**Six-rotor cargo drone, flown by live camera view**

**Who it is for**
- Field teams who carry parcels over rivers, slopes and blocked roads and set them down without landing.

**What it must do**
- Six rotors, 10-inch (254 mm) propeller class.
- Carry a slung carton of 5 kg as routine and 6 kg at most. The carton is 290 x 255 x 250 mm and hangs on two lines.
- Drop both lines together, within 0.5 s of the pilot's command.
- If the radio link fails, keep the load and come down by itself.
- Hover for 6 min or more with 5 kg, using 80% of the charge.
- Allow the camera's tilt to be set by 25° up or down.

**What it must fit**
- The teams' own packs: two 6S packs, 22.2 V, 6,000 mAh, 850 g each, with XT60 plugs.
- Their ground sets: 915 MHz control and 5.8 GHz analogue video.

**Limits**
- No more than 900 x 900 mm over the turning propellers, to pass a van's door.
- No more than 2.4 kg without packs and load.
- Stands unaided on level ground or on the carton's lid.
- Pack plugs at least 40 mm from any propeller disc.
- Dry weather, 0 to 40 °C.
- A broken arm can be replaced with hand tools, without a new frame.
- The load can be hooked on by one person with the packs unplugged.

**Volume and cost**
- 500 a year.
- Build cost of 700 euros or less, without packs and ground set.

**Making**
- We are a small drone maker with our own machining, routing, printing and electronics benches. Local suppliers cover sheet metal, moulding, casting, composites, heat treatment and finishing.

# The design

**What six kilograms asks of each rotor**

I budget 1,750 g for the aircraft and 160 g for its release. Adding up the pieces gives about 2.15 kg, so I size the loads on that. With 1.7 kg of packs and 6 kg of load, 9.85 kg hangs on six rotors, or 16 N each.

A 254 mm disc needs 183 W of ideal power for 16 N. At 55% overall efficiency that is 330 W a rotor, 2 kW in all, and 90 A at 22.2 V. With 5 kg it is about 75 A.

Taking a thrust coefficient of 0.13, the propeller turns at about 9,300 rpm and asks for 0.29 N m. A 3115 stator wound for 900 rpm/V gives 0.32 N m rated and 0.69 N m at its 65 A peak. Peak torque means about 38 N of thrust, which is the arm's load case.

**How far apart the rotors stand**

In a regular hexagon, neighbouring shafts are as far apart as each is from the centre. A 500 mm diagonal would put them 250 mm apart, and the discs would overlap. The 900 mm limit allows about 646 mm, but the free arm would grow from 155 to 203 mm and droop 2.2 times as much. I take 550 mm, which leaves 21 mm between discs.

**A frame that can lose an arm**

A frame cut in one piece with its arms wastes sheet and is scrap after one crash. Instead, six separate arms lie between a bottom plate and a clamp plate, with their roots butting round a central well. Each has screws at radii of 60, 86 and 110 mm.

Carbon laminate would be several times stiffer, but thick carbon sheet is dear and screens the aerials. The cost aim decides for phenolic laminate, routed from sheet: 2.5 mm plates and 7 mm arms. At the outermost screw hole, 38 N x 165 mm over a section modulus of 154 mm³ gives 41 MPa, against roughly 100 MPa. The hole can about double that at its edge, so fatigue isn't shown: an arm must be cycled, and widened there if it cracks.

The price is stiffness. With a modulus of 7 GPa, 16 N bends the arm by about 5 mm, and with 150 g at its end it rings near 23 Hz. The attitude control must be tuned around that.

**Motors as open turned parts**

Wound stators, magnets and 685 bearings are bought. Base, shaft, cap and flux ring are round, so 3,000 sets a year suit a lathe. The base and cap are 7075 aluminium, the shaft is 420 stainless and the ring mild steel. Dry-weather use allows open windows, which cool the copper.

Propellers are moulded in glass-filled nylon: 1,500 of each hand a year carry a mould. Urethane tip guards are moulded too. The printed nylon pieces are needed at 500 to 1,000 a year and don't justify tools.

**Letting go without lifting the load**

A simple hook that holds its load 10 mm off its pivot would put 0.6 N m on the servo for the whole flight. Two servos could let go at different moments. I put two stainless hooks, 120 mm apart, on one shaft under the centre. Their fingers are arcs about that shaft, so the load pulls through its axis and the servo meets only friction. The slanting lines pull with 65 N together. Even with a dry friction coefficient of 0.9, that is 0.9 x 65 N x 9.5 mm = 0.56 N m, and the bushes add 0.04. The servo is rated at 0.7 N m and stalls at 2.0.

The servo sits under the nose and drives the shaft through a 1:1 parallelogram with 9 mm cranks. Its printed housing then also forms the front feet. With the hooks shut, the link's lever falls to 5.6 mm, so a stalled servo pulls with 360 N. That bends the 5 mm shaft with 360 x 35 x 96 / 131 = 9.2 N m, or about 890 MPa at the crank's flat, before the notch's own rise. So the shaft is hardened, and its flats end in 1 mm radii.

Each load ring hangs in a throat of its aluminium hanger. When the finger swings aft, the hanger's edge strips the ring off. A thumb lever on the crank turns the hooks by 40° for loading with the power off. The hangers run on into skids.

**Current, boards and leads**

One XT60 plug carries 60 A, less than the hover needs. Each pack gets its own plug, for 120 A together, with 160 A allowed for ten seconds. That alone would stop the thrust at 1.5 times the weight, and a gust could bring the aircraft down on someone. The usual twice the weight takes 2^1.5 x 90 A = 255 A at 22.2 V, or 300 A once the packs sag to 18.9 V, so the flight controller must allow 300 A for two seconds; the model still stops at 160 A. Each plug then carries 150 A of its 180 A peak and each motor's windings carry 0.58 / 0.69 x 65 A = 55 A of their 65 A, while the pack leads warm by about 10 °C. Both plugs face up through the deck behind the packs.

A hexagonal distribution board sits in the well, with the flight controller above it on rubber grommets. Six single 80 A speed controllers lie over the arm roots, where air rises through windows in both lower plates; each can be replaced alone. Pack leads are 10 AWG, controller pairs 14 AWG and phase leads 16 AWG. The phase leads run along the arm in a PVC cover. The motor path has no fuse, since a blown one would drop the aircraft.

The video transmitter sits in the tail with its own fan, and its antenna stands on a mast above. The control aerial lies across the flight path behind the tail. The camera pivots between two cheeks at the nose.

**Order of building and repair**

The arms are stacked on the bottom plate, and clamp plate, standoffs, hangers and housing are screwed on. Motors follow. The distribution board is soldered to its controllers and plugs on the bench and laid in whole; only the phase leads are soldered in the frame. Then come boards, camera, release, deck, mast and propellers.

To change an arm, the deck comes off, its motor is unscrewed, the wire cover is peeled off, both are laid aside on the leads, and the arm is unscrewed and slides outward. Whatever stands beside it, such as the camera or the battery plugs' holder, is lifted out first.

**Check against the brief**

- Size: met, 804 x 730 mm over the discs.
- Mass: met by estimate, about 2.15 kg, though 13% over my own budget.
- Payload: not shown yet. In still air 6 kg hovers at 90 A of the 120 A allowed, but takes 0.29 of the motors' rated 0.32 N m, so thrust and winding heat must be measured. Thrust grows with power to the two-thirds, so the margin is only 1.2 times the weight, or 1.5 for ten seconds, and 2 for two seconds once 300 A is allowed. Gust handling is to be tested.
- Hover with 5 kg: 12 Ah x 0.8 / 75 A = 7.7 min; to be tested.
- Release: both hooks share one shaft. 100° at 350°/s takes 0.29 s; to be tested with 6 kg on dry hooks.
- Link loss: the hooks stay shut, and the aircraft sinks at 1.5 m/s by its barometer; to be tested.
- Camera: met, 32° each way.
- Standing: met. The feet span about 156 x 133 mm, well inside the lid, and it stands 2° nose down.
- Plugs: met, 51 mm from the nearest disc.
- Packs and ground sets: voltage, plugs and bands match, by two straps on the deck, two XT60 plugs, and 915 MHz and 5.8 GHz radios. The teams must still give their packs' size and their control link's protocol.
- Arm change: met; four screws hold each arm and four its motor, all turned with hex keys.
- Unpowered loading: to be tested. The thumb turns the dead servo through the link, which bows if the servo resists with more than 63 N x 5.6 mm = 0.35 N m.
- Heat at 40 °C and the packs' sag at 0 °C: to be tested.
- Cost: not costed; quotes and bench hours must be added up against the 700 euros. Phenolic sheet, printed brackets and moulds only for propellers and guards serve it.

Weak spots that stay open are the soft arms, the highly stressed hook shaft, and a slim link. The arms must be thickened if the control can't be tuned around 23 Hz, and the shaft needs a set hardness, with its notch worked out. The link bows at about 63 N of push, so a jam while the hooks close would bend it before the servo stalls. It must become aluminium, which bows at about 630 N against the servo's 360 N; that isn't in the model yet.

I don't accept an unproven thrust margin, since a gust could bring the aircraft down on someone. Before any aircraft goes to a team, plugs, leads, distribution board and packs must pass a tied-down test at twice the weight for two seconds, with 80% of the charge used. The packs are the least sure: 150 A from each is 25 times its capacity per hour, and I don't know what the teams' packs are rated for, so they must be asked.

design.py (build123d, millimetres) builds the pieces and their assembly, and ends with product, the parts list, where each made piece names the folder of its shop programs. Its other words: bodies: what moves as one, the first standing still; joins: how the copies of a body hold; joints: a tree, each at 0 in the pose drawn; after: joints that move first; holds_by: the pair that keeps a setting, or hand, or load; loops: pins that close a linkage; cables: drawn only; order: each copy with the way it comes from, and how far; show: about six seconds of the product at work; stands: false if it is held, hung or bolted down; comes_out: pulls right out; slack: loose by nature, but captive; in_place: wound, tied or threaded where it sits; carries: the load of its use; yearly: how many are made in a year; spec: the ratings, loads, sizes and flows of such a product; turn: leaves its place by turning; drives: what moves each axis; tools: tool points with their payload; balances: it walks, flies, swims or balances. Part 1 of 3:

FILE: design.py
"""Six-rotor FPV cargo drone, 10-inch class, with a slung carton. The nose points to -y."""

import functools
from math import atan, atan2, cos, degrees, hypot, pi, radians, sin, sqrt, tan

from build123d import *


# ---- Layout. Heights count from the upper face of the arms; u runs out along an arm, v across it.
MOTOR_R = 275
HEADINGS = (240, 180, 120, 60, 0, 300)  # rotors 1 to 6, clockwise from the front right
SPINS = (1, -1, 1, -1, 1, -1)  # 1: counter-clockwise from above
BLADE_ANGLES = (2, 183, 4, 180, -1, 176)
ARM_T, PLATE_T, POST_H = 7, 2.5, 12
Z_BELLY, Z_FLOOR, Z_DECK = -ARM_T - PLATE_T, -ARM_T, PLATE_T
Z_ROOF = Z_DECK + POST_H
Z_TOP = Z_ROOF + PLATE_T
BAY_H = Z_ROOF - Z_FLOOR
Z_BAY = Z_FLOOR + BAY_H / 2
M2_CLEAR, M3_CLEAR, M3_TAP = 2.2, 3.2, 2.5
M3_SINK, M3_SINK_HOLE = 6.72, 3.4  # for an ISO 10642 head
# Frame and motor screws that pass through plastic nip it and then seat on steel sleeves, so that creep can't slacken them
LIMITER_D, LIMITER_HOLE, LIMITER_L, GUARD_LIMITER_L, NIP = 4.5, 4.7, 4, 1, 0.2  # nylon is drawn as it is before the nip

# ---- Plates
LOBE_R, LOBE_W, SCALLOP_R, NOSE_R, CORNER_R = 120, 26, 90, 102, 2.5
TAIL_W, TAIL_ROOT, TAIL_END, TAIL_FLARE = 52, 140, 160, (33, 122)
NOTCH_W, NOTCH_Y = 52, -80  # room for the camera in the clamp plate
LEAD_NOTCH_W, LEAD_NOTCH_Y = 28, 68  # the pack leads rise through the clamp plate
WELL_AF, WELL_CORNER = 76, 5  # well for the boards between the arm roots
ROOT_U, ROOT_V, POST_U, LOBE_NUT_U = 60, 13.5, 86, 110
NOSE_POSTS = [(-19, -90), (19, -90)]
TAIL_Y, TAIL_POST_X = 150, 18
TAIL_POSTS = [(-TAIL_POST_X, TAIL_Y), (TAIL_POST_X, TAIL_Y)]
POST_D, POST_THREAD = 6, 8
PRESS_NUT_HOLE, PRESS_NUT_D, PRESS_NUT_H, PRESS_NUT_SHANK = 4.2, 6.3, 1.5, 0.9
STRAP_X, STRAP_YS, SLOT_L, SLOT_W = 48, (-48, 48), 22, 3
SPARE_X, SPARE_Y = 65, 42  # four spare holes beside the straps
WIRE_HOLE_D, WIRE_HOLE_Y = 6, -38.5  # for the servo's lead
CABLE_GROMMET_D, CABLE_GROMMET_BORE, CABLE_GROMMET_LIP = 9, 4, 1.5
GAP_WINDOW, GAP_CORNER = [(53, 5), (80, 21)], 4  # lightening between the arms: radius, half width
AIR_WAYS, AIR_WINDOW = (30, 150, 210, 330), [(62, 10), (78, 19)]  # air from below passes the clamp plate between the speed controllers
PIGTAIL_HOLE_D = 10

# ---- Arms
ROOT_GAP, EAR_U = 0.2, 44  # the roots butt along their ears
SHANK = [(64, 19.5), (92, 12), (130, 10), (MOTOR_R - 32, 8.5)]  # u, half width
PAD = [(-11, 15.5), (10, 15.5), (28, 7)]  # u from the motor, half width
TIP_WINDOW = [(17, 7), (24, 3.5)]
ARM_CORNER, ARM_BLEND, WINDOW_CORNER = 2, 20, 1.6
MOTOR_PCD, SHAFT_WAY_D = 19, 8  # four M3 on a 19 mm circle
GUARD_WALL, GUARD_FLOOR, GUARD_RIM, GUARD_START, GUARD_PLAY, GUARD_DRAFT = 1.5, GUARD_LIMITER_L + NIP, 0.5, -16, 0.1, 1
GUARD_SHUT_OFF = 5  # the open end leans, since the mould's halves shut on each other there
COVER_U, COVER_L, COVER_W, COVER_H, COVER_WALL = 133, 83, 11, 5, 1

# ---- Motor, size 3115, twelve teeth and fourteen poles
STATOR_BORE, STATOR_PRESS, BEARING_PRESS = 14, 0.04, 0.01
BASE_D, BASE_T, SHOULDER_D, TUBE_D, BASE_BORE = 30, 4, 15.5, STATOR_BORE + STATOR_PRESS, 9
PILOT_D, PILOT_L = STATOR_BORE - 0.06, 6  # the tube is eased round the upper bearing, so that the stator's press doesn't close it
TUBE_FLAT, FLAT_PLAY = 6.6, 0.05  # a flat clocks the stator, so that its leads land in their notch
VENT_W, VENT_R, VENT_CORNER = 9.5, 9.5, 2.5
STATOR_D, STATOR_H, STATOR_Z, TEETH = 31, 15, 6.5, 12
STATOR_TOP = STATOR_Z + STATOR_H
YOKE_D, TOOTH_W, SHOE_T, SLOT_MOUTH = 18, 2.8, 1.2, 1.8
COIL_W, COIL_RISE, COIL_IN, COIL_OUT = 4.8, 1.5, 9.2, 14
BEARING_D, BEARING_W, BEARING_RACE, SHAFT_D = 11, 5, 6.9, 5  # bearing 685
BEARING_SEAT, JOURNAL_D = BEARING_D - BEARING_PRESS, SHAFT_D - 0.01  # the shaft slides in its bearings, so that the bell lifts off
BEARING_ZS = (1, STATOR_TOP - BEARING_W)
BELL_D, RING_BORE, RING_Z, RING_H = 37.2, 34, 5, 18  # the ring's wall carries the magnets' flux at under 1.7 T
POLES, MAGNET_T, MAGNET_ARC = 14, 1.2, 20
COMB_W, COMB_H = 1.3, 1.5  # teeth on the cap's spigot space the magnets
COMB_Z, COMB_START = STATOR_TOP - COMB_H, (MAGNET_ARC + 360 / POLES) / 2
RING_TOP = RING_Z + RING_H
BOND = 0.04  # play of the bonded spigot
SPIGOT_BORE, CAP_UNDER, RIM_TOP, RIM_R, NECK_Z, SEAT_D, SEAT_Z = 32, 23.6, 24.8, 17, 27, 13, 28
SPOKES, SPOKE_W, WINDOW_IN, WINDOW_OUT, BELL_CORNER = 6, 2.6, 8, 15.8, 1.1
SERRATIONS, SERRATION_W, SERRATION_DEPTH, SERRATION_IN = 12, 1, 0.3, 4
ORING_CORD, ORING_SQUEEZED = 1, 0.8
COLLAR_D, COLLAR_Z, CAP_PRESS = 7, STATOR_TOP + ORING_SQUEEZED, 0.03
SHAFT_TOP, SHAFT_THREAD, SHAFT_TAP, SHAFT_DRILL = 42.5, 9.5, 7, 9
LEAD_IN = 0.3

# ---- Propeller, 10 x 5, three blades
BLADES, PROP_PITCH, ROOT_ANGLE, EDGE_LAND = 3, 127, 28, 0.6
HUB_D, HUB_H, HUB_BORE, HUB_DRAFT, HUB_BAND = 18, 6.5, 5.05, 1, 2.5  # the parting line runs over a straight band
HUB_POCKETS, POCKET_D, POCKET_PCD, POCKET_DEPTH = 6, 3, 11.6, 4.5
# radius, trailing edge, leading edge, height of the face's middle, crown over the face, blade angle if not the pitch's
BLADE = [(5, -7.2, 7.2, 1.2, 3.9, 5), (8, -6.3, 6.3, 1.3, 3.8, 9), (12, -6.3, 6.5, 1.6, 3.7, 16), (17, -7.3, 7.7, 1.8, 3.4, 22),  # the root flares into the hub
         (26, -10, 10.5, 2, 2.7, ROOT_ANGLE), (38, -12, 13, 2, 2.3, None),
         (54, -11.5, 12.5, 2.2, 2, None), (72, -10, 11, 2.5, 1.6, None), (90, -8.5, 9, 2.7, 1.3, None), (106, -7, 7.5, 2.9, 1, None),
         (117, -6, 6, 3, 0.8, None), (123, -5.5, 3.5, 3, 0.6, None), (127, -5, -1, 2.7, 0.3, None)]
AIRFOIL = [(0.25, 0.5), (0.5, 0.88), (0.7, 1), (0.9, 0.68)]  # share of the chord from the trailing edge, share of the crown
NUT_FLANGE_D, NUT_AF, NUT_HEX, NUT_H = 11.8, 8, 4.7, 7.1  # DIN 6926 M5

# ---- Electronics
STACK, STACK_SPACER, BOARD_GAP, BOARD_T, SPACER_D = 30.5, 3, 5, 1.6, 5.5  # 30.5 x 30.5 flight stack
PDB_AF, PDB_CORNER, PDB_T = 66, 10, 2.4
Z_PDB = Z_FLOOR + STACK_SPACER
Z_PDB_TOP = Z_PDB + PDB_T
FC_W, FC_CORNER, GROMMET_HOLE, GROMMET_D, GROMMET_LIP = 40, 4, 4, 6, 1.4
Z_GROMMET = Z_PDB_TOP + BOARD_GAP
Z_FC = Z_GROMMET + GROMMET_LIP
Z_FC_TOP = Z_FC + BOARD_T
FEED_U, FEED_V = 29.5, 4.5  # each controller's plus and minus holes, its signal holes between them
INSULATOR_T, INSULATOR_HOLE = 0.5, 7
BATTERY_X, BATTERY_PLUS_Y, BATTERY_MINUS_Y, PACK_LEAD_D = 2.9, 25, 32, 5.5  # 10 AWG
CAN_WAYS, CAN_PAD_R, CAN_PITCH, CAN_R, CAN_D, CAN_L = (210, 330), 32, 5, 45, 10, 25
SERVO_PAD_R, VTX_FEED, CORE_PITCH = 30, (-24, 16), 2
# Side-entry JST SH sockets: the way that each faces, and its place along that edge. The harness has a second one below it, on the distribution board
FC_SOCKETS = {"harness": (270, -3.7), "camera": (270, 7.5), "video": (180, -6), "receiver": (180, 3), "usb": (0, -5.3), "satellite": (0, 5.6)}
SOCKET_U, SOCKET_MOUTH, SOCKET_PLUG, SOCKET_H = 16.7, 19.3, 22, 3
ESC_U, ESC_L, ESC_W, ESC_H = 42, 30, 17, 6
ESC_FINS, ESC_FIN_H, FIN_T = 6, 3.5, 1
RX_WAY, RX_R, RX_L, RX_W, RX_H = 150, 45, 18, 11, 4
PORT_WAY, PORT_L, PORT_W, PORT_H, PORT_SCREW_IN, PORT_SCREW_V, PORT_TAP = 30, 16, 20, 8, 6, 7.5, 5  # at the rim of a rear scallop
USB_W, USB_H, USB_DEPTH = 8.4, 2.6, 6.2  # USB-C
VTX_Y, VTX_W, VTX_H, VTX_TAP, VTX_FINS, VTX_FIN_H, VTX_JACK_Y, VTX_JACK = 126, 36, 15.5, 5, 9, 5, -12, 4  # 30.5 x 30.5, M2
FAN_W, FAN_H, FAN_BORE, FAN_HUB, FAN_GAP = 25, 6, 23, 12, 0.5  # it draws through the bottom plate and blows out at both sides of the tail
XT60_W, XT60_H, XT60_L, XT60_PITCH, XT60_CUP = 8.1, 15.5, 16, 7.2, 4  # XT60 panel plug
XT60_FLANGE_L, XT60_FLANGE_W, XT60_FLANGE_T, XT60_HOLES = 27, 12, 2, 20.5
XT60_X, XT60_Y, XT60_WINDOW_PLAY = 14.5, 98, 1  # they face up just behind the packs, 50 mm from the rear propellers' discs
Z_PACK_LEAD = Z_TOP - XT60_L - XT60_CUP + 1
HOLDER_W, HOLDER_L, HOLDER_PLAY, HOLDER_FLOOR, PEG_X, PEG_D, PEG_L = 60, 16, 0.3, 1.5, 26, 2.8, 2
AERIAL_Y, AERIAL_D, AERIAL_L, AERIAL_FEED = 184, 4.5, 140, 12
CLIP_W, CLIP_WALL, CLIP_BARB, CLIP_PLAY = 5, 1.2, 0.3, 0.1
SLEEVE_D, SLEEVE_BORE = 9, 6.3

# ---- Camera, 19 mm micro size with M2 side holes
CAMERA_Y, CAMERA_W, CAMERA_L, CAMERA_BACK, LENS_D, LENS_L, CAMERA_TILT = -97, 19, 9, 4, 12, 9, 32
CHEEK_T, CHEEK_FRONT, WAVE_T = 2.5, -103, 0.5

# ---- Mast, on an SMA jack (1/4-36)
FOOT_W, FOOT_T, SMA_D, SMA_HOLE, SMA_AF, SMA_FLANGE, SMA_L, SMA_NUT, SMA_PITCH = 13, LIMITER_L + NIP, 6.35, 6.5, 8, 2, 11, 1.6, 0.706
Z_SMA = Z_TOP + SMA_FLANGE - 0.5
SMA_MATED = 5  # what the plug's nut covers of the jack, which leaves 5.54 or more clear to IEC 61169-15
Z_MAST = Z_SMA + SMA_L - SMA_MATED
PLUG_H, MAST_D, MAST_H, MAST_COLLAR_D, MAST_COLLAR_H, HEAD_D, HEAD_TOP_D, HEAD_H = 8, 4, 130, 7, 10, 37, 27, 17
ELBOW_DROP = 7

# ---- Battery straps, 20 mm
STRAP_W, STRAP_T, STRAP_LAP, BUCKLE_L, BUCKLE_WIRE = 20, 1.5, 9, 11, 2  # both ends lie doubled down to the lap's height
STRAP_ARCH = [(STRAP_X, 3, 4), (56, 12, 6), (36, 28, 40), (0, 37, 80), (-42, 32, 10), (-58, 13, 6), (-STRAP_X, 3, 4)]  # x, height, radius

# ---- Cargo release: a standard servo (40 x 20, holes 48 x 10) turns the hook shaft through a parallelogram
SERVO_Y, SERVO_Z, SERVO_L, SERVO_W, SERVO_NOSE = -80, -31, 40, 20, 10
BOOT_X, BOOT_L, BOOT_W, BOOT_H = 8, 4, 6, 3.5  # where its lead leaves
SERVO_SEAT_X, SERVO_BODY, SERVO_HEAD, SERVO_TAB_L, SERVO_TAB_T, SERVO_HOLES = -13, 27, 10, 54, 2.5, (48, 10)
SERVO_MID = SERVO_Y - SERVO_NOSE + SERVO_L / 2
HORN_D, HORN_T, HORN_X, SPLINE_D = 23, 3, -29, 8
FOOT_H, FLANGE_T = 4, LIMITER_L + NIP  # the hangers' feet, the housing's flange
BLOCK_FRONT, BLOCK_BACK, BLOCK_TOP, BLOCK_BOTTOM, BLOCK_RIB, BLOCK_PLAY, FLANGE_W = -100, -42, -21, -45, 3, 0.3, 48
BLOCK_FOOT, BLOCK_FOOT_L = BLOCK_BOTTOM - 1, 4  # its two cheeks are the aircraft's front feet
SIDE_EYE_X, SIDE_EYE_Z, SIDE_EYE_D, SIDE_EYE_BORE, SIDE_EYE_L = 34, -37, 9, 4.7, 30
SHIELD_X, SHIELD_T, SHIELD_TOP = -24, 2.6, -27  # the lobe in front of the horn
Z_AERIAL = Z_BELLY - FLANGE_T / 2
SCREW_PILOT = 2.3
SERVO_PLUG_Y, SERVO_PLUG_L, SERVO_PLUG_W, SERVO_PLUG_H = -26, 28, 10, 4  # under the belly, so that the servo comes off with the frame shut
HOOK_Z, ROD_D, ROD_PLAY, ROD_FLAT_L, ROD_FLAT_R, ROD_END = -28.5, 5, 0.08, 4, 1, 3
CLIP_GROOVE, CLIP_T = 4, 0.7
BUSH_D, BUSH_PRESS, BUSH_L, BUSH_FLANGE_D, BUSH_FLANGE_T = 7, 0.04, 3, 11, 1  # one short bush a hanger bears 1 degree of misalignment
HANGER_W, HANGER_L, LUG_R, HANGER_SLOT, HANGER_CORNER = 13, 36, 5.5, 6.4, 1.6
# The ring hangs in a throat between keeper and stripper. Shut, the finger ends inside the keeper; open, it lies 14 degrees inside the stripper, which pushes the ring off.
# Turned by 40 degrees it is an open hook, on which the rings are hung one at a time
KEEPER_ANGLE, STRIPPER_ANGLE, THROAT_R = -45, 25, 16
SKID_TOE, SKID_HEEL, SKID_Z, SKID_TIP, SKID_BAR = 12, 54, -50, 5, 4.5  # the soles lie in one plane with the housing's feet, 7 mm under the hooks
SKID_SLOPE = (BLOCK_FOOT - SKID_Z) / (SKID_TOE - BLOCK_FRONT)
HOOK_T, FINGER_IN, FINGER_OUT, FINGER_TIP, FINGER_ROOT, SPOKE_ANGLE = 5, 9.5, 14, -50, 32, 56
CRANK_R, CRANK_T, CRANK_HUB, CRANK_EYE, RELEASE_ANGLE = 9, 6, 6, 3.5, 100
THUMB_L, THUMB_W = 18, 5  # a lever on the crank works the hooks with the packs unplugged
SET_SCREW_L = 4
LINK_L, LINK_W, LINK_EYE, PIVOT_D, PIVOT_L, PIVOT_PLAY = hypot(SERVO_Y, SERVO_Z - HOOK_Z), 4.5, 4, 4, 3, 0.1
CLIP_X = ROOT_U + HANGER_W / 2 + BUSH_FLANGE_T + 0.3
# Flats for the crank and the hooks: place along the shaft, height over its axis. Each set screw ends flush with its hub
ROD_FLATS = [(x, hub - SET_SCREW_L) for x, hub in ((HORN_X + CRANK_T / 2, CRANK_HUB), (-ROOT_U, LUG_R), (ROOT_U, LUG_R))]
ROD_L = 2 * (CLIP_X + ROD_END)

# ---- Load
CARTON_L, CARTON_W, CARTON_H, CARTON_T, SEAM = 290, 255, 250, 3, 1.2
LOAD_RING_BORE, LOAD_RING_WIRE = 12, 2.5
RING_SEAT_Z = HOOK_Z - FINGER_IN - sqrt(LOAD_RING_BORE**2 - HOOK_T**2) / 2
SWING_Z = RING_SEAT_Z - (LOAD_RING_BORE + LOAD_RING_WIRE) / 2
CARTON_DROP, CARTON_YAW, SWING = 153, 30, 12
TAPE_W, TAPE_T, TAPE_TURN = 28, 0.2, 60
BATTEN_W, BATTEN_T, EYE_PILOT = 40, 9, 2.5
EYE_X, EYE_R, EYE_WIRE, EYE_COLLAR, EYE_SHANK_D, EYE_SHANK_L = 130, 4, 2.6, 1.5, 3.5, 12
LINE_D, LOOP_BORE, LOOP_PLAY, FERRULE_D, FERRULE_L = 2.5, 7, 0.5, 3.8, 7
CARTON_REACH = (CARTON_L * sin(radians(CARTON_YAW)) + CARTON_W * cos(radians(CARTON_YAW))) / 2
FLY = (CARTON_H + CARTON_DROP) * cos(radians(SWING)) + CARTON_REACH * sin(radians(SWING)) - SWING_Z
CLEARANCE = FLY + SWING_Z - CARTON_H - CARTON_DROP  # under the carton when it hangs plumb

UP = (Align.CENTER, Align.CENTER, Align.MIN)
DOWN = (Align.CENTER, Align.CENTER, Align.MAX)


def polar(heading, u, v=0):
    """x, y of a point u out along a heading and v to its left."""
    a = radians(heading)
    return (u * cos(a) - v * sin(a), u * sin(a) + v * cos(a))


def hung(angle, r):
    """x aft, y up of a point r from the hook shaft, at an angle aft from plumb."""
    return polar(angle - 90, r)


def mirrored(half):
    """A counter-clockwise outline from its half at +v."""
    return [(u, -v) for u, v in half] + half[::-1]


def square(side):
    return [(i * side / 2, j * side / 2) for i in (-1, 1) for j in (-1, 1)]


ROOT_HOLES = [polar(h, ROOT_U, v) for h in HEADINGS for v in (-ROOT_V, ROOT_V)]
POST_HOLES = [polar(h, POST_U) for h in HEADINGS]
LOBE_HOLES = [polar(h, LOBE_NUT_U) for h in HEADINGS]
PACK_HOLES = [(x, y) for x, y in POST_HOLES if abs(y) > 1]  # these lie under the packs, and are countersunk
SIDE_HOLES = [p for p in POST_HOLES if p not in PACK_HOLES]
PORT_SCREWS = [polar(PORT_WAY, SCALLOP_R - PORT_SCREW_IN, v) for v in (-PORT_SCREW_V, PORT_SCREW_V)]
HANGER_HOLES = [(x, y) for x, y in ROOT_HOLES if abs(y) < ROOT_V + 1]
HOUSING_HOLES = [(x, y) for x, y in ROOT_HOLES if y < 0 and abs(x) < FLANGE_W / 2]
MOTOR_HOLES = [polar(45 + 90 * k, MOTOR_PCD / 2) for k in range(4)]
VTX_SCREWS = [(x, VTX_Y + y) for x, y in square(STACK)]
SERVO_SCREWS = [(SERVO_MID + i * SERVO_HOLES[0] / 2, SERVO_Z + j * SERVO_HOLES[1] / 2) for i in (-1, 1) for j in (-1, 1)]


def turned(profile):
    """A sketch of (radius, height) points, to be revolved about z."""
    with BuildSketch(Plane.XZ) as sketch:
        Polygon(*profile, align=None)
    return sketch.sketch


# ======== Frame

def star(tail):
    """The plates' outline: six lobes with scallops between them; a shallow nose and a tail, or a notch at both."""
    with BuildSketch() as sketch:
        with BuildLine():
            for heading in range(0, 360, 60):
                a, b = polar(heading, LOBE_R, LOBE_W / 2), polar(heading + 60, LOBE_R, -LOBE_W / 2)
                Line(polar(heading, LOBE_R, -LOBE_W / 2), a)
                if heading == 60 and tail:
                    ThreePointArc(a, TAIL_FLARE, (TAIL_W / 2, TAIL_ROOT))
                    Polyline((TAIL_W / 2, TAIL_ROOT), (TAIL_W / 2, TAIL_END), (-TAIL_W / 2, TAIL_END), (-TAIL_W / 2, TAIL_ROOT))
                    ThreePointArc((-TAIL_W / 2, TAIL_ROOT), (-TAIL_FLARE[0], TAIL_FLARE[1]), b)
                elif heading == 60:
                    Polyline(a, (LEAD_NOTCH_W / 2, LEAD_NOTCH_Y), (-LEAD_NOTCH_W / 2, LEAD_NOTCH_Y), b)
                elif heading == 240 and not tail:
                    Polyline(a, (-NOTCH_W / 2, NOTCH_Y), (NOTCH_W / 2, NOTCH_Y), b)
                else:
                    ThreePointArc(a, polar(heading + 30, NOSE_R if heading == 240 else SCALLOP_R), b)
        make_face()
        fillet([v for v in sketch.vertices() if abs(v.Y - TAIL_ROOT) > 0.01], CORNER_R)
        if tail:
            fillet([v for v in sketch.vertices() if abs(v.Y - TAIL_ROOT) < 0.01], ARM_BLEND)
    return sketch.sketch


def gap_windows(ways, half):
    with BuildSketch() as sketch:
        for way in ways:
            Polygon(*[polar(way, u, v) for u, v in mirrored(half)], align=None)
        fillet(sketch.vertices(), GAP_CORNER)
    return sketch.sketch


def make_bottom_plate():
    with BuildPart() as plate:
        extrude(star(tail=True), PLATE_T)
        with BuildSketch():
            add(gap_windows((*AIR_WAYS, 90), GAP_WINDOW))
            with Locations((0, VTX_Y)):
                Circle(FAN_BORE / 2)
        extrude(amount=PLATE_T, mode=Mode.SUBTRACT)
        with Locations(*ROOT_HOLES, *POST_HOLES, *LOBE_HOLES, *NOSE_POSTS, *TAIL_POSTS, *square(STACK), (-PEG_X, XT60_Y), (PEG_X, XT60_Y)):
            Hole(M3_CLEAR / 2)
        with Locations(*VTX_SCREWS):
            Hole(M2_CLEAR / 2)
        with Locations((0, WIRE_HOLE_Y)):
            Hole(WIRE_HOLE_D / 2)
    return plate.part


def make_clamp_plate():
    with BuildPart() as plate:
        extrude(star(tail=False), PLATE_T)
        with BuildSketch() as well:
            RegularPolygon(WELL_AF / 2, 6, major_radius=False, rotation=30)
            fillet(well.vertices(), WELL_CORNER)
            add(gap_windows(AIR_WAYS, AIR_WINDOW))
        extrude(amount=PLATE_T, mode=Mode.SUBTRACT)
        with Locations(*ROOT_HOLES, *LOBE_HOLES):
            Hole(PRESS_NUT_HOLE / 2)
        with Locations(*POST_HOLES):
            Hole(M3_CLEAR / 2)
        with Locations(*PORT_SCREWS):
            Hole(M2_CLEAR / 2)
    return plate.part


def make_top_plate():
    with BuildPart() as plate:
        extrude(star(tail=True), PLATE_T)
        with BuildSketch():
            with Locations(*[(x, y) for x in (-STRAP_X, STRAP_X) for y in STRAP_YS]):
                SlotOverall(SLOT_L + SLOT_W, SLOT_W, rotation=90)
            with Locations((-XT60_X, XT60_Y), (XT60_X, XT60_Y)):
                RectangleRounded(XT60_H + XT60_WINDOW_PLAY, XT60_W + XT60_WINDOW_PLAY, 1.2)
        extrude(amount=PLATE_T, mode=Mode.SUBTRACT)
        with Locations(*SIDE_HOLES, *NOSE_POSTS, *TAIL_POSTS):
            Hole(M3_CLEAR / 2)
        with GridLocations(2 * SPARE_X, 2 * SPARE_Y, 2, 2):
            Hole(M3_CLEAR / 2)
        with Locations(*[(x, y, PLATE_T) for x, y in PACK_HOLES]):
            CounterSinkHole(M3_SINK_HOLE / 2, M3_SINK / 2, counter_sink_angle=90)
        with Locations((0, TAIL_Y)):
            Hole(PIGTAIL_HOLE_D / 2)
    return plate.part


def make_arm():
    ears = [(u, u * tan(radians(30)) - ROOT_GAP / 2 / cos(radians(30))) for u in (WELL_AF / 2, EAR_U)]
    with BuildPart() as arm:
        with BuildSketch() as outline:
            Polygon(*mirrored(ears + SHANK + [(MOTOR_R + u, v) for u, v in PAD]), align=None)
            fillet([v for v in outline.vertices() if SHANK[0][0] < v.X <= SHANK[-1][0]], ARM_BLEND)
            fillet([v for v in outline.vertices() if not SHANK[0][0] < v.X < MOTOR_R + PAD[0][0]], ARM_CORNER)
        extrude(amount=ARM_T)
        with BuildSketch() as window:
            Polygon(*mirrored([(MOTOR_R + u, v) for u, v in TIP_WINDOW]), align=None)
            fillet(window.vertices(), WINDOW_CORNER)
        extrude(amount=ARM_T, mode=Mode.SUBTRACT)
        with Locations((ROOT_U, -ROOT_V), (ROOT_U, ROOT_V), (POST_U, 0), (LOBE_NUT_U, 0), *[(MOTOR_R + u, v) for u, v in MOTOR_HOLES]):
            Hole(M3_CLEAR / 2)
        with Locations((MOTOR_R, 0)):
            Hole(SHAFT_WAY_D / 2)
    return arm.part


def standoff(height):
    with BuildPart() as post:
        Cylinder(POST_D / 2, height, align=UP)
        chamfer(post.edges().filter_by(GeomType.CIRCLE), LEAD_IN)
        Hole(1.5)
    return post.part


def make_short_standoff():
    return standoff(POST_H)


def make_long_standoff():
    """Tapped from both ends, with the tapping drill's bore between the threads."""
    with BuildPart() as post:
        Cylinder(POST_D / 2, BAY_H, align=UP)
        chamfer(post.edges().filter_by(GeomType.CIRCLE), LEAD_IN)
        Hole(M3_TAP / 2)
        with Locations((0, 0, 0), (0, 0, BAY_H - POST_THREAD)):
            Cylinder(1.5, POST_THREAD, align=UP, mode=Mode.SUBTRACT)
    return post.part


def pad_outline(margin, start):
    """The motor pad's outline, grown by margin, from u = start outward."""
    (u0, v0), (u1, v1) = (SHANK[-1][0] - MOTOR_R, SHANK[-1][1]), PAD[0]
    with BuildSketch() as sketch:
        Polygon(*mirrored([(u0, v0), *PAD]), align=None)
        fillet([v for v in sketch.vertices() if v.X >= u1], ARM_CORNER)
        offset(amount=margin)
        split(bisect_by=Plane.YZ.offset(start))
    return sketch.sketch


GUARD_H = GUARD_FLOOR + ARM_T + GUARD_RIM


def guard_skin():
    """The guard's outside, drafted down from its rim, and more steeply at its open end."""
    with BuildPart() as skin:
        extrude(Pos(0, 0, GUARD_H) * pad_outline(GUARD_PLAY + GUARD_WALL, GUARD_START - GUARD_WALL), GUARD_H, dir=(0, 0, -1), taper=GUARD_DRAFT)
        split(bisect_by=Plane((GUARD_START, 0, GUARD_H), z_dir=(cos(radians(GUARD_SHUT_OFF)), 0, sin(radians(GUARD_SHUT_OFF)))))
    return skin.part


def make_tip_guard():
    with BuildPart() as guard:
        add(guard_skin())
        room = pad_outline(GUARD_PLAY + (GUARD_H - GUARD_FLOOR) * tan(radians(GUARD_DRAFT / 2)), GUARD_START - GUARD_WALL)
        extrude(Pos(0, 0, GUARD_H) * room, GUARD_H - GUARD_FLOOR, dir=(0, 0, -1), taper=GUARD_DRAFT / 2, mode=Mode.SUBTRACT)
        with Locations(*MOTOR_HOLES):
            Hole(LIMITER_D / 2)
        Hole(SHAFT_WAY_D / 2)
    return guard.part


def cover_section():
    with BuildSketch() as section:
        RectangleRounded(COVER_W, COVER_H, COVER_WALL + 0.5)
        RectangleRounded(COVER_W - 2 * COVER_WALL, COVER_H - 2 * COVER_WALL, 0.5, mode=Mode.SUBTRACT)
    return section.sketch


def make_wire_cover():
    with BuildPart() as cover:
        extrude(Plane.YZ * cover_section(), COVER_L)
    return cover.part


# ======== Motor: all its pieces have their origin on the arm's upper face

def vent_outline():
    """One of the four notches in the base's flange; the phase leads leave through the inner one."""
    with BuildSketch() as sketch:
        with Locations((VENT_R, 0)):
            RectangleRounded(BASE_D / 2, VENT_W, VENT_CORNER, align=(Align.MIN, Align.CENTER))
    return sketch.sketch


def make_motor_base():
    seat, bore, low, high = BEARING_SEAT / 2, BASE_BORE / 2, BEARING_ZS[0] + BEARING_W, BEARING_ZS[1]
    with BuildPart() as base:
        revolve(turned([(seat + LEAD_IN, 0), (BASE_D / 2 - LEAD_IN, 0), (BASE_D / 2, LEAD_IN), (BASE_D / 2, BASE_T), (SHOULDER_D / 2, BASE_T),
                        (SHOULDER_D / 2, STATOR_Z), (TUBE_D / 2, STATOR_Z), (TUBE_D / 2, STATOR_TOP - PILOT_L - LEAD_IN), (PILOT_D / 2, STATOR_TOP - PILOT_L),
                        (PILOT_D / 2, STATOR_TOP - LEAD_IN), (PILOT_D / 2 - LEAD_IN, STATOR_TOP),
                        (seat + LEAD_IN, STATOR_TOP), (seat, STATOR_TOP - LEAD_IN), (seat, high), (bore, high), (bore, low), (seat, low), (seat, LEAD_IN)]), Axis.Z)
        with BuildSketch():
            with PolarLocations(0, 4):
                add(vent_outline())
        extrude(amount=BASE_T, mode=Mode.SUBTRACT)
        with Locations(*MOTOR_HOLES):
            Cylinder(1.5, BASE_T, align=UP, mode=Mode.SUBTRACT)
        with Locations((TUBE_FLAT, 0, STATOR_Z)):
            Box(TUBE_D, TUBE_D, STATOR_H, align=(Align.MIN, Align.CENTER, Align.MIN), mode=Mode.SUBTRACT)
    return base.part


def make_stator_core():
    with BuildPart() as core:
        with BuildSketch(Plane.XY.offset(STATOR_Z)):
            Circle(STATOR_D / 2)
            Circle(STATOR_D / 2 - SHOE_T, mode=Mode.SUBTRACT)
            with PolarLocations(STATOR_D / 2, TEETH, start_angle=180 / TEETH):
                Rectangle(4 * SHOE_T, SLOT_MOUTH, mode=Mode.SUBTRACT)
            with PolarLocations(0, TEETH):
                Rectangle((STATOR_D - SHOE_T) / 2, TOOTH_W, align=(Align.MIN, Align.CENTER))
            Circle(YOKE_D / 2)
            Circle(STATOR_BORE / 2, mode=Mode.SUBTRACT)
            with Locations((TUBE_FLAT + FLAT_PLAY, 0)):
                Rectangle(1, STATOR_BORE / 2, align=(Align.MIN, Align.CENTER))
        extrude(amount=STATOR_H)
    return core.part


def make_stator_winding():
    foot = STATOR_Z - COIL_RISE
    with BuildPart() as coil:
        with BuildSketch(Plane.YZ.offset(COIL_IN)):
            with Locations((0, STATOR_Z + STATOR_H / 2)):
                SlotOverall(STATOR_H + 2 * COIL_RISE, COIL_W, rotation=90)
                Rectangle(TOOTH_W, STATOR_H, mode=Mode.SUBTRACT)
        extrude(amount=COIL_OUT - COIL_IN)
    with BuildPart() as winding:
        with PolarLocations(0, TEETH):
            add(coil.part)
        with BuildSketch(Plane.XY.offset(foot + 0.3)):  # the wires that cross from tooth to tooth
            Circle(COIL_IN + 0.8)
            Circle(COIL_IN - 0.6, mode=Mode.SUBTRACT)
        extrude(amount=0.9)
        with BuildSketch(Plane.XY.offset(1)):  # the sleeved joints of the three leads
            with Locations((-COIL_OUT + 1.5, 0)):
                Rectangle(3.4, VENT_W - 1)
        extrude(amount=foot - 0.5)
    return winding.part


def make_flux_ring():
    with BuildPart() as ring:
        revolve(turned([(RING_BORE / 2, RING_Z), (BELL_D / 2 - LEAD_IN, RING_Z), (BELL_D / 2, RING_Z + LEAD_IN), (BELL_D / 2, RING_TOP),
                        (RING_BORE / 2 + LEAD_IN, RING_TOP), (RING_BORE / 2, RING_TOP - LEAD_IN)]), Axis.Z)
    return ring.part


def make_magnet():
    back = (RING_BORE - BOND) / 2
    with BuildPart() as magnet:
        revolve(turned([(back - MAGNET_T, STATOR_Z), (back, STATOR_Z), (back, STATOR_TOP), (back - MAGNET_T, STATOR_TOP)]), Axis.Z, MAGNET_ARC)
    return magnet.part


def bell_window():
    """The opening between two spokes, about +x."""
    half = 180 / SPOKES
    with BuildSketch() as sketch:
        with Locations((SPOKE_W / 2 / sin(radians(half)), 0)):
            Polygon((0, 0), polar(-half, BELL_D), polar(half, BELL_D), align=None)
        Circle(WINDOW_OUT, mode=Mode.INTERSECT)
        Circle(WINDOW_IN, mode=Mode.SUBTRACT)
        fillet(sketch.vertices(), BELL_CORNER)
    return sketch.sketch


def make_bell_cap():
    spigot, rim = (RING_BORE - BOND) / 2, BELL_D / 2
    with BuildPart() as cap:
        revolve(turned([(SHAFT_D / 2, CAP_UNDER), (SPIGOT_BORE / 2, CAP_UNDER), (SPIGOT_BORE / 2, COMB_Z), (spigot - LEAD_IN, COMB_Z),
                        (spigot, COMB_Z + LEAD_IN), (spigot, RING_TOP), (rim, RING_TOP), (rim, RIM_TOP - 2 * LEAD_IN), (rim - 2 * LEAD_IN, RIM_TOP),
                        (RIM_R, RIM_TOP), (SEAT_D / 2, NECK_Z), (SEAT_D / 2, SEAT_Z), (SHAFT_D / 2, SEAT_Z)]), Axis.Z)
        with BuildSketch(Plane.XY.offset(COMB_Z)):  # a seat for each magnet, between two teeth
            Circle(rim)
            with PolarLocations(spigot, POLES, start_angle=COMB_START):
                Rectangle(2 * MAGNET_T, COMB_W, mode=Mode.SUBTRACT)
        extrude(amount=COMB_H, mode=Mode.SUBTRACT)
        with BuildSketch(Plane.XY.offset(CAP_UNDER)):
            with PolarLocations(0, SPOKES):
                add(bell_window())
        extrude(amount=SEAT_Z - CAP_UNDER, mode=Mode.SUBTRACT)
        with BuildSketch(Plane.XY.offset(SEAT_Z)):  # serrations that bite the propeller's hub
            with PolarLocations(SERRATION_IN + SEAT_D / 4, SERRATIONS):
                SlotCenterToCenter(SEAT_D / 2, SERRATION_W)
        extrude(amount=-SERRATION_DEPTH, mode=Mode.SUBTRACT)
    return cap.part


def make_motor_shaft():
    r, seat, end = SHAFT_D / 2, (SHAFT_D + CAP_PRESS) / 2, BEARING_ZS[0]
    with BuildPart() as shaft:
        revolve(turned([(1.5, end), (JOURNAL_D / 2 - LEAD_IN, end), (JOURNAL_D / 2, end + LEAD_IN), (JOURNAL_D / 2, COLLAR_Z), (COLLAR_D / 2, COLLAR_Z), (COLLAR_D / 2, CAP_UNDER),
                        (seat, CAP_UNDER), (seat, SEAT_Z - LEAD_IN), (r, SEAT_Z), (r, SHAFT_TOP - 0.6), (r - 0.6, SHAFT_TOP), (0, SHAFT_TOP),
                        (0, end + SHAFT_DRILL + 0.5), (M3_TAP / 2, end + SHAFT_DRILL), (M3_TAP / 2, end + SHAFT_TAP), (1.5, end + SHAFT_TAP)]), Axis.Z)
    return shaft.part


# ======== Propellers

def blade_face(row, hand):
    """Trailing and leading end of a section's flat face, as (y, z)."""
    r, trailing, leading, height, _, angle = row
    rise = (leading - trailing) / 2 * (tan(radians(angle)) if angle else PROP_PITCH / (2 * pi * r))
    return Vector(hand * trailing, height - rise), Vector(hand * leading, height + rise)


def blade_section(row, hand):
    trailing, leading = blade_face(row, hand)
    land = Vector(0, EDGE_LAND)
    back = [trailing + (leading - trailing) * share + land + Vector(0, row[4] * crown) for share, crown in AIRFOIL]
    with BuildSketch(Plane.YZ.offset(row[0])) as section:
        with BuildLine():
            Polyline(leading + land, leading, trailing, trailing + land)
            Spline(trailing + land, *back, leading + land)
        make_face()
    return section.sketch


@functools.cache
def blade(hand):
    with BuildPart() as one:
        loft([blade_section(row, hand) for row in BLADE])
    return one.part


def propeller(hand, bored=True):
    lean = (HUB_H - HUB_BAND) * tan(radians(HUB_DRAFT))
    with BuildPart() as prop:
        revolve(turned([(0, 0), (HUB_D / 2, 0), (HUB_D / 2, HUB_BAND), (HUB_D / 2 - lean, HUB_H), (0, HUB_H)]), Axis.Z)
        with PolarLocations(0, BLADES, start_angle=0):
            add(blade(hand))
        with BuildSketch():
            with PolarLocations(POCKET_PCD / 2, HUB_POCKETS, start_angle=180 / HUB_POCKETS):
                Circle(POCKET_D / 2)
        extrude(amount=POCKET_DEPTH, taper=HUB_DRAFT, mode=Mode.SUBTRACT)
        if bored:
            Hole(HUB_BORE / 2)
    return prop.part


def make_ccw_propeller():
    return propeller(1)


def make_cw_propeller():
    return propeller(-1)


def make_propeller_nut():
    with BuildPart() as nut:
        revolve(turned([(0, 0), (NUT_FLANGE_D / 2, 0), (NUT_FLANGE_D / 2, 0.8), (NUT_AF / 2, 1.6), (0, 1.6)]), Axis.Z)
        with BuildSketch():
            RegularPolygon(NUT_AF / 2, 6, major_radius=False)
        extrude(amount=NUT_HEX)
        Cylinder(NUT_AF / 2 - 0.2, NUT_H, align=UP)
        fillet(nut.edges().sort_by(Axis.Z)[-1], 0.8)
        Hole(SHAFT_D / 2)
    return nut.part


# ======== Electronics

def board_outline():
    with BuildSketch() as outline:
        RegularPolygon(PDB_AF / 2, 6, major_radius=False, rotation=30)
        fillet(outline.vertices(), PDB_CORNER)
    return outline.sketch


def make_distribution_board():
    with BuildPart() as board:
        extrude(board_outline(), PDB_T)
        with Locations(*square(STACK)):
            Hole(M3_CLEAR / 2)
    return board.part


def make_insulator():
    with BuildPart() as film:
        extrude(board_outline(), INSULATOR_T)
        with Locations(*square(STACK)):
            Hole(INSULATOR_HOLE / 2)
        with Locations((0, WIRE_HOLE_Y)):
            Hole(CABLE_GROMMET_D / 2 + 0.5)
    return film.part


def make_flight_controller():
    with BuildPart() as board:
        with BuildSketch():
            RectangleRounded(FC_W, FC_W, FC_CORNER)
        extrude(amount=BOARD_T)
        with Locations(*square(STACK)):
            Hole(GROMMET_HOLE / 2)
    return board.part


def make_grommet():
    with BuildPart() as grommet:
        Cylinder(GROMMET_HOLE / 2, BOARD_T + 2 * GROMMET_LIP, align=UP)
        with Locations((0, 0, 0), (0, 0, GROMMET_LIP + BOARD_T)):
            Cylinder(GROMMET_D / 2, GROMMET_LIP, align=UP)
        Hole(1.55)
    return grommet.part


def make_cable_grommet():
    with BuildPart() as grommet:
        Cylinder(WIRE_HOLE_D / 2, PLATE_T + 2 * CABLE_GROMMET_LIP, align=UP)
        with Locations((0, 0, 0), (0, 0, CABLE_GROMMET_LIP + PLATE_T)):
            Cylinder(CABLE_GROMMET_D / 2, CABLE_GROMMET_LIP, align=UP)
        Hole(CABLE_GROMMET_BORE / 2)
    return grommet.part


def nylon_spacer(height):
    with BuildPart() as spacer:
        with BuildSketch():
            RegularPolygon(SPACER_D / 2, 6, major_radius=False)
        extrude(amount=height)
        Hole(1.5)
    return spacer.part


def sleeved_unit(length, width, height):
    """A small board in shrink sleeve, or a mated pair of plugs, from x = 0 along +x."""
    with BuildPart() as unit:
        with BuildSketch(Plane.YZ):
            RectangleRounded(width, height, height / 4, align=(Align.CENTER, Align.MIN))
        extrude(amount=length)
    return unit.part


def make_speed_controller():
    """From x = 0 along +x, with its heat sink on top."""
    with BuildPart() as unit:
        with BuildSketch(Plane.YZ):
            Rectangle(ESC_W, ESC_H, align=(Align.CENTER, Align.MIN))
            with GridLocations((ESC_W - FIN_T) / (ESC_FINS - 1), 0, ESC_FINS, 1):
                Rectangle(FIN_T, ESC_H + ESC_FIN_H, align=(Align.CENTER, Align.MIN))
        extrude(amount=ESC_L)
    return unit.part


def make_usb_port():
    """Its mouth lies at x = 0 and faces +x; the boot button is beside it."""
    with BuildPart() as port:
        Box(PORT_L, PORT_W, PORT_H, align=(Align.MAX, Align.CENTER, Align.MIN))
        fillet(port.edges().filter_by(Axis.Z), 1)
        with BuildSketch(Plane.YZ):
            with Locations((0, PORT_H / 2)):
                SlotOverall(USB_W, USB_H)
        extrude(amount=-USB_DEPTH, mode=Mode.SUBTRACT)
        with BuildSketch(Plane.YZ):
            with Locations((PORT_SCREW_V + 0.3, PORT_H / 2)):
                Circle(1)
        extrude(amount=0.8)
        with Locations((-PORT_SCREW_IN, -PORT_SCREW_V), (-PORT_SCREW_IN, PORT_SCREW_V)):
            Cylinder(1, PORT_TAP, align=UP, mode=Mode.SUBTRACT)
    return port.part


def make_capacitor():
    with BuildPart() as can:
        Cylinder(CAN_D / 2, CAN_L, align=UP)
        fillet(can.edges().filter_by(GeomType.CIRCLE), 0.8)
        with Locations((0, 0, 3)):
            Torus(CAN_D / 2 + 0.4, 0.8, mode=Mode.SUBTRACT)
    return can.part


def make_video_transmitter():
    """Fan, fins and board, from below; the fins run along x."""
    fins = FAN_GAP + FAN_H
    with BuildPart() as unit:
        with BuildSketch(Plane.XY.offset(fins + VTX_FIN_H)):
            RectangleRounded(VTX_W, VTX_W, 2)
        extrude(amount=VTX_H - fins - VTX_FIN_H)
        with BuildSketch(Plane.XY.offset(fins)):
            with GridLocations(0, (FAN_W - FIN_T) / (VTX_FINS - 1), 1, VTX_FINS):
                Rectangle(VTX_W, FIN_T)
        extrude(amount=VTX_FIN_H)
        with BuildSketch(Plane.XY.offset(FAN_GAP)):
            RectangleRounded(FAN_W, FAN_W, 2)
            Circle(FAN_BORE / 2, mode=Mode.SUBTRACT)
            Circle(FAN_HUB / 2)
        extrude(amount=FAN_H)
        with Locations(*square(STACK)):
            Cylinder(2.5, fins + VTX_FIN_H, align=UP)
            Cylinder(1, VTX_TAP, align=UP, mode=Mode.SUBTRACT)
        with Locations((0, VTX_JACK_Y, VTX_H)):
            Box(VTX_JACK, VTX_JACK, VTX_JACK, align=UP)
    return unit.part


def xt60_outline(play=0):
    """The keyed section of an XT60 plug; its minus pin lies at the chamfered end, toward +x."""
    with BuildSketch() as sketch:
        Rectangle(XT60_H + play, XT60_W + play)
        chamfer(sketch.vertices().group_by(Axis.X)[-1], 2.4)
    return sketch.sketch


def make_battery_plug():
    """z = 0 is its mouth, which is flush with the deck."""
    with BuildPart() as plug:
        extrude(xt60_outline(), -XT60_L)
        with BuildSketch(Plane.XY.offset(-PLATE_T)):
            RectangleRounded(XT60_FLANGE_L, XT60_FLANGE_W, 2)
            with GridLocations(XT60_HOLES, 0, 2, 1):
                Circle(1.25, mode=Mode.SUBTRACT)
        extrude(amount=-XT60_FLANGE_T)
        extrude(xt60_outline(-1.6), -XT60_L / 2, mode=Mode.SUBTRACT)
        with Locations((-XT60_PITCH / 2, 0, -1), (XT60_PITCH / 2, 0, -1)):
            Cylinder(1.75, XT60_CUP + XT60_L - 1, align=DOWN)
    return plug.part


def make_plug_holder():
    """Stands on two pegs between bottom plate and deck. The plugs' flanges lie in its top, where the deck shuts them in."""
    plugs = [Pos(side * XT60_X, 0) * Rot(0, 0, 90 - 90 * side) for side in (-1, 1)]
    with BuildPart() as holder:
        with BuildSketch():
            RectangleRounded(HOLDER_W, HOLDER_L, 3)
        extrude(amount=BAY_H)
        with BuildSketch(Plane.XY.offset(BAY_H)):
            with Locations(*plugs):
                RectangleRounded(XT60_FLANGE_L + HOLDER_PLAY, XT60_FLANGE_W + HOLDER_PLAY, 2)
        extrude(amount=-XT60_FLANGE_T, mode=Mode.SUBTRACT)
        with BuildSketch(Plane.XY.offset(HOLDER_FLOOR)):  # open to the front, so that the plugs go in with their leads on
            with Locations(*plugs):
                Rectangle(XT60_H + HOLDER_PLAY, XT60_W + HOLDER_PLAY)
            with GridLocations(2 * XT60_X, 0, 2, 1):
                Rectangle(XT60_PITCH + PACK_LEAD_D + HOLDER_PLAY, HOLDER_L, align=(Align.CENTER, Align.MAX))
        extrude(amount=BAY_H, mode=Mode.SUBTRACT)
        with GridLocations(2 * PEG_X, 0, 2, 1):
            Cylinder(PEG_D / 2, PEG_L, align=DOWN)
        chamfer(holder.edges().group_by(Axis.Z)[0], LEAD_IN)
    return holder.part


def make_camera():
    """About its pivot, looking along -y."""
    with BuildPart() as camera:
        with BuildSketch(Plane.XZ):
            RectangleRounded(CAMERA_W, CAMERA_W, 3)
        extrude(amount=CAMERA_L / 2, both=True)
        with BuildSketch(Plane.XZ):
            RectangleRounded(CAMERA_W - 3, CAMERA_W - 6, 2)
        extrude(amount=-CAMERA_L / 2 - CAMERA_BACK)
        with BuildSketch(Plane.XZ):
            Circle(LENS_D / 2)
        extrude(amount=CAMERA_L / 2 + LENS_L)
        with Locations(Plane.XZ.offset(CAMERA_L / 2 + LENS_L)):
            Cone(2.5, LENS_D / 2 - 1.2, 1.5, align=DOWN, mode=Mode.SUBTRACT)
        with Locations(Plane.YZ.offset(CAMERA_W / 2), Plane.YZ.rotated((0, 0, 180)).offset(CAMERA_W / 2)):
            Cylinder(1, 4.5, align=DOWN, mode=Mode.SUBTRACT)
    return camera.part


def make_camera_cheek():
    """About the camera's pivot; the same piece serves the other side upside down."""
    post = Vector(NOSE_POSTS[1]) - Vector(0, CAMERA_Y)
    with BuildPart() as cheek:
        with BuildSketch():
            with Locations((CAMERA_W / 2, CHEEK_FRONT - CAMERA_Y)):
                Rectangle(CHEEK_T, post.Y + SLEEVE_D / 2 - CHEEK_FRONT + CAMERA_Y, align=(Align.MIN, Align.MIN))
            with Locations(post):
                Rectangle(post.X - CAMERA_W / 2, SLEEVE_D / 2, align=(Align.MAX, Align.MIN))
                Circle(SLEEVE_D / 2)
                Circle(SLEEVE_BORE / 2, mode=Mode.SUBTRACT)
        extrude(amount=BAY_H / 2, both=True)
        with BuildSketch(Plane.YZ):
            Circle(M2_CLEAR / 2)
        extrude(amount=CAMERA_W, mode=Mode.SUBTRACT)
    return cheek.part


def make_mast_foot():
    with BuildPart() as foot:
        with BuildSketch():
            SlotCenterToCenter(2 * TAIL_POST_X, FOOT_W - 4)
            Circle(FOOT_W / 2 + 0.5)
        extrude(amount=FOOT_T)
        with BuildSketch():  # keeps the jack from turning
            RegularPolygon(SMA_AF / 2 + 0.15, 6, major_radius=False)
        extrude(amount=Z_SMA - Z_TOP, mode=Mode.SUBTRACT)
        Hole(SMA_HOLE / 2)
        with Locations((-TAIL_POST_X, 0), (TAIL_POST_X, 0)):
            Hole(LIMITER_HOLE / 2)
    return foot.part


def make_sma_jack():
    """Right-angle bulkhead jack; z = 0 is the face of its flange."""
    with BuildPart() as jack:
        with BuildSketch():
            RegularPolygon(SMA_AF / 2, 6, major_radius=False)
        extrude(amount=-SMA_FLANGE)
        Cylinder(SMA_D / 2, SMA_L, align=UP)
        Box(5.5, 5.5, ELBOW_DROP + 2.5, align=DOWN)
    return jack.part


def make_sma_nut():
    with BuildPart() as nut:
        with BuildSketch():
            RegularPolygon(SMA_AF / 2, 6, major_radius=False)
        extrude(amount=SMA_NUT)
        Hole(SMA_D / 2)
    return nut.part

def make_mast_plug():
    with BuildPart() as plug:
        with BuildSketch():
            RegularPolygon(SMA_AF / 2, 6, major_radius=False)
        extrude(amount=PLUG_H)
        Cylinder(SMA_D / 2, SMA_MATED, align=UP, mode=Mode.SUBTRACT)
    return plug.part


def make_mast():
    neck = MAST_H - HEAD_H
    with BuildPart() as mast:
        with BuildSketch(Plane.XZ) as profile:
            Polygon((0, PLUG_H), (MAST_D / 2, PLUG_H), (MAST_D / 2, neck - MAST_COLLAR_H), (MAST_COLLAR_D / 2, neck - MAST_COLLAR_H), (MAST_COLLAR_D / 2, neck),
                    (HEAD_D / 2, neck), (HEAD_D / 2, neck + 3), (HEAD_TOP_D / 2, MAST_H), (0, MAST_H), align=None)
            fillet([v for v in profile.vertices() if v.X == HEAD_TOP_D / 2], 5)
            fillet([v for v in profile.vertices() if v.X == HEAD_D / 2 and v.Y == neck], 1.5)
        revolve(axis=Axis.Z)
    return mast.part


def make_receiver_aerial():
    """A T dipole along z, about its feed."""
    with BuildPart() as aerial:
        Cylinder(AERIAL_D / 2, AERIAL_L)
        fillet(aerial.edges().filter_by(GeomType.CIRCLE), 1)
        Box(8, 7, AERIAL_FEED)
    return aerial.part


def make_aerial_holder():
    """Under the tail, about the middle between its screws. The dipole snaps in from behind, with its feed between the two clips."""
    reach, bore, mouth = AERIAL_Y - TAIL_Y, (AERIAL_D + CLIP_PLAY) / 2, AERIAL_D / 2 - CLIP_BARB
    with BuildPart() as holder:
        with BuildSketch():
            SlotCenterToCenter(2 * TAIL_POST_X, SLEEVE_D)
        extrude(amount=FLANGE_T / 2, both=True)
        with BuildSketch(*[Plane.YZ.offset(side * (AERIAL_FEED + HOLDER_PLAY + CLIP_W) / 2) for side in (-1, 1)]):
            Rectangle(reach, FLANGE_T, align=(Align.MIN, Align.CENTER))
            with Locations((reach, 0)):
                Circle(bore + CLIP_WALL)
                Circle(bore, mode=Mode.SUBTRACT)
                Polygon(*mirrored([(0, mouth), (0.7 * bore, mouth), (2 * bore, mouth + 0.6 * bore)]), align=None, mode=Mode.SUBTRACT)
        extrude(amount=CLIP_W / 2, both=True)
        with GridLocations(2 * TAIL_POST_X, 0, 2, 1):
            Hole(LIMITER_HOLE / 2)
    return holder.part


# ======== Straps: about the middle of the top plate's upper face

def buckle_plane():
    """On the strap's left shoulder, x along the strap."""
    a, b = (Vector(x, 0, z) for x, z, _ in STRAP_ARCH[4:6])
    along = (a - b).normalized()
    normal = along.cross(Vector(0, 1, 0))
    return Plane((a + b) / 2, x_dir=along, z_dir=normal)


def make_strap():
    under = -PLATE_T - STRAP_T / 2
    corners = [(STRAP_X, under, STRAP_T), *STRAP_ARCH, (-STRAP_X, under, STRAP_T)]
    with BuildSketch() as middle:
        Polygon(*[(x, z) for x, z, _ in corners], align=None)
        for x, z, radius in corners:
            fillet(middle.vertices().sort_by_distance((x, z))[0], radius)
    with BuildPart() as strap:
        with BuildSketch(Plane.XZ):
            offset(middle.sketch, 1.5 * STRAP_T)
            with Locations((0, STRAP_LAP)):
                Rectangle(4 * STRAP_X, STRAP_X, align=(Align.CENTER, Align.MIN), mode=Mode.INTERSECT)
            add(offset(middle.sketch, STRAP_T / 2, mode=Mode.PRIVATE))
            add(offset(middle.sketch, -STRAP_T / 2, mode=Mode.PRIVATE), mode=Mode.SUBTRACT)
        extrude(amount=STRAP_W / 2, both=True)
        with Locations(buckle_plane()):  # both ends wrap the buckle's bars
            Box(BUCKLE_L, STRAP_W, 4 * STRAP_T, mode=Mode.SUBTRACT)
            with GridLocations(BUCKLE_L, 0, 2, 1):
                Cylinder(BUCKLE_WIRE / 2 + STRAP_T, STRAP_W, rotation=(90, 0, 0))
                Cylinder(BUCKLE_WIRE / 2, STRAP_W, rotation=(90, 0, 0), mode=Mode.SUBTRACT)
    return strap.part


def make_buckle():
    with BuildPart() as buckle:
        with BuildLine() as path:
            FilletPolyline(*[(i * BUCKLE_L / 2, j * (STRAP_W / 2 + BUCKLE_WIRE)) for i, j in ((1, -1), (1, 1), (-1, 1), (-1, -1))], radius=BUCKLE_WIRE - 0.2, close=True)
        with BuildSketch(Plane(path.line @ 0, z_dir=path.line % 0)):
            Circle(BUCKLE_WIRE / 2)
        sweep(path=path.wire())
    return buckle.part


# ======== Cargo release. Flat pieces lie in their own xy plane; their z is the aircraft's x

def make_release_housing():
    """In the aircraft's own coordinates."""
    half, under = -SERVO_SEAT_X, Z_BELLY - FLANGE_T
    with BuildPart() as housing:
        with BuildSketch(Plane.XY.offset(under)):
            with Locations((0, (NOSE_POSTS[0][1] + HOUSING_HOLES[0][1]) / 2)):
                RectangleRounded(FLANGE_W, HOUSING_HOLES[0][1] - NOSE_POSTS[0][1] + 10, 5)
        extrude(amount=FLANGE_T)
        with BuildSketch(Plane.YZ):  # the cradle, seen from the side
            neck = SERVO_Y - SERVO_NOSE - 4
            Polygon((BLOCK_FRONT, BLOCK_BOTTOM), (BLOCK_BACK, BLOCK_BOTTOM), (BLOCK_BACK, BLOCK_TOP), (HOUSING_HOLES[0][1] + 4, under),
                    (neck, under), (neck, BLOCK_TOP), (BLOCK_FRONT, BLOCK_TOP), align=None)
            with Locations((SERVO_MID, SERVO_Z + SERVO_W / 2 + BLOCK_PLAY)):
                Rectangle(SERVO_L + 2 * BLOCK_PLAY, 2 * SERVO_W, align=(Align.CENTER, Align.MAX), mode=Mode.SUBTRACT)
            with Locations((SERVO_MID - 5, (BLOCK_TOP + under) / 2)):
                SlotOverall(SERVO_L - 10, 3, mode=Mode.SUBTRACT)
        extrude(amount=half, both=True)
        with Locations(*[(x, BLOCK_FRONT, BLOCK_FOOT) for x in (BLOCK_RIB / 2 - half, half - BLOCK_RIB / 2)]):  # cheeks
            Box(BLOCK_RIB, BLOCK_FOOT_L, BLOCK_TOP + 2 - BLOCK_FOOT, align=UP)
        with Locations((0, BLOCK_FRONT, BLOCK_TOP - 2)):
            Cylinder(1.5, 2 * half - BLOCK_RIB, rotation=(0, 90, 0))
        with BuildSketch(Plane.XZ.offset(-neck)):  # outrigger with an eye for a tether
            Polygon((half, BLOCK_BOTTOM + 2), (SIDE_EYE_X, SIDE_EYE_Z - 3), (SIDE_EYE_X + 3, SIDE_EYE_Z), (SIDE_EYE_X + 3, BLOCK_TOP - 5), (half, BLOCK_TOP), align=None)
        extrude(amount=BLOCK_RIB)
        with BuildSketch(Plane.XZ.offset(-BLOCK_FRONT)):  # shield in front of the horn
            Polygon((-half, BLOCK_BOTTOM + 2), (-half, BLOCK_TOP), (SHIELD_X - SIDE_EYE_D / 2, SHIELD_TOP), (SHIELD_X - SIDE_EYE_D / 2, SIDE_EYE_Z),
                    (SHIELD_X, SIDE_EYE_Z - SIDE_EYE_D / 2), align=None)
        extrude(amount=-SHIELD_T)
        with Locations(Plane.XZ.offset(-BLOCK_FRONT - SHIELD_T)):
            with Locations((SHIELD_X, SIDE_EYE_Z)):
                Cylinder(SIDE_EYE_D / 2, SHIELD_T + BLOCK_FOOT_L / 2, align=UP)
        with Locations(Plane.XZ.offset(-BLOCK_FRONT)):
            with Locations((SIDE_EYE_X, SIDE_EYE_Z)):
                Cylinder(SIDE_EYE_D / 2, SIDE_EYE_L, align=DOWN)
                Cylinder(SIDE_EYE_BORE / 2, SIDE_EYE_L, align=DOWN, mode=Mode.SUBTRACT)
        with Locations(*[(x, y, under) for x, y in NOSE_POSTS + HOUSING_HOLES]):
            Cylinder(LIMITER_HOLE / 2, FLANGE_T, align=UP, mode=Mode.SUBTRACT)
        with BuildSketch(Plane.YZ.offset(SERVO_SEAT_X)):
            with Locations(*SERVO_SCREWS):
                Circle(SCREW_PILOT / 2)
        extrude(amount=9, mode=Mode.SUBTRACT)
        with BuildSketch(Plane.XZ.offset(-BLOCK_BACK)):  # the servo goes in from below, and its lead slides up this slot
            with Locations((BOOT_X - BOOT_W / 2 - 1, SERVO_Z + BOOT_H / 2 + 1)):
                Rectangle(half, SERVO_W, align=(Align.MIN, Align.MAX))
        extrude(amount=SERVO_NOSE, mode=Mode.SUBTRACT)
    return housing.part


def make_servo_case():
    """About its output axis, which points along -z; z = 0 is the face that its tabs bear on."""
    middle = SERVO_MID - SERVO_Y
    with BuildPart() as case:
        with BuildSketch(Plane.XY.offset(SERVO_BODY)):
            with Locations((middle, 0)):
                RectangleRounded(SERVO_L, SERVO_W, 1.5)
        extrude(amount=-SERVO_BODY - SERVO_HEAD)
        with BuildSketch():
            with Locations((middle, 0)):
                RectangleRounded(SERVO_TAB_L, SERVO_W - 1, 1.5)
                with GridLocations(*SERVO_HOLES, 2, 2):
                    Circle(1.7, mode=Mode.SUBTRACT)
        extrude(amount=-SERVO_TAB_T)
        with Locations((middle + SERVO_L / 2, 0, BOOT_X - SERVO_SEAT_X)):
            Box(BOOT_L, BOOT_H, BOOT_W, align=(Align.MIN, Align.CENTER, Align.CENTER))
        with Locations((0, 0, -SERVO_HEAD)):
            Cylinder(SPLINE_D / 2 + 2.5, 1.5, align=DOWN)
            Cylinder(3.03, 12, mode=Mode.SUBTRACT)
    return case.part


def make_servo_horn():
    """The output shaft with its disc horn; z = 0 is the horn's outer face, and the crank pin lies on +x."""
    reach = SERVO_SEAT_X - SERVO_HEAD - HORN_X
    with BuildPart() as horn:
        Cylinder(HORN_D / 2, HORN_T, align=UP)
        Cylinder(SPLINE_D / 2, reach - 1.55, align=UP)
        Cylinder(3, reach + 5.9, align=UP)
        Cylinder(2.6, 1.5, align=DOWN)
        with PolarLocations(CRANK_R, 4):
            Hole(1.5)
    return horn.part


HANGER_TOP, TOE_Y = Z_BELLY - HOOK_Z, SKID_Z - HOOK_Z
HEEL_Y = TOE_Y - (SKID_HEEL - SKID_TOE) * SKID_SLOPE
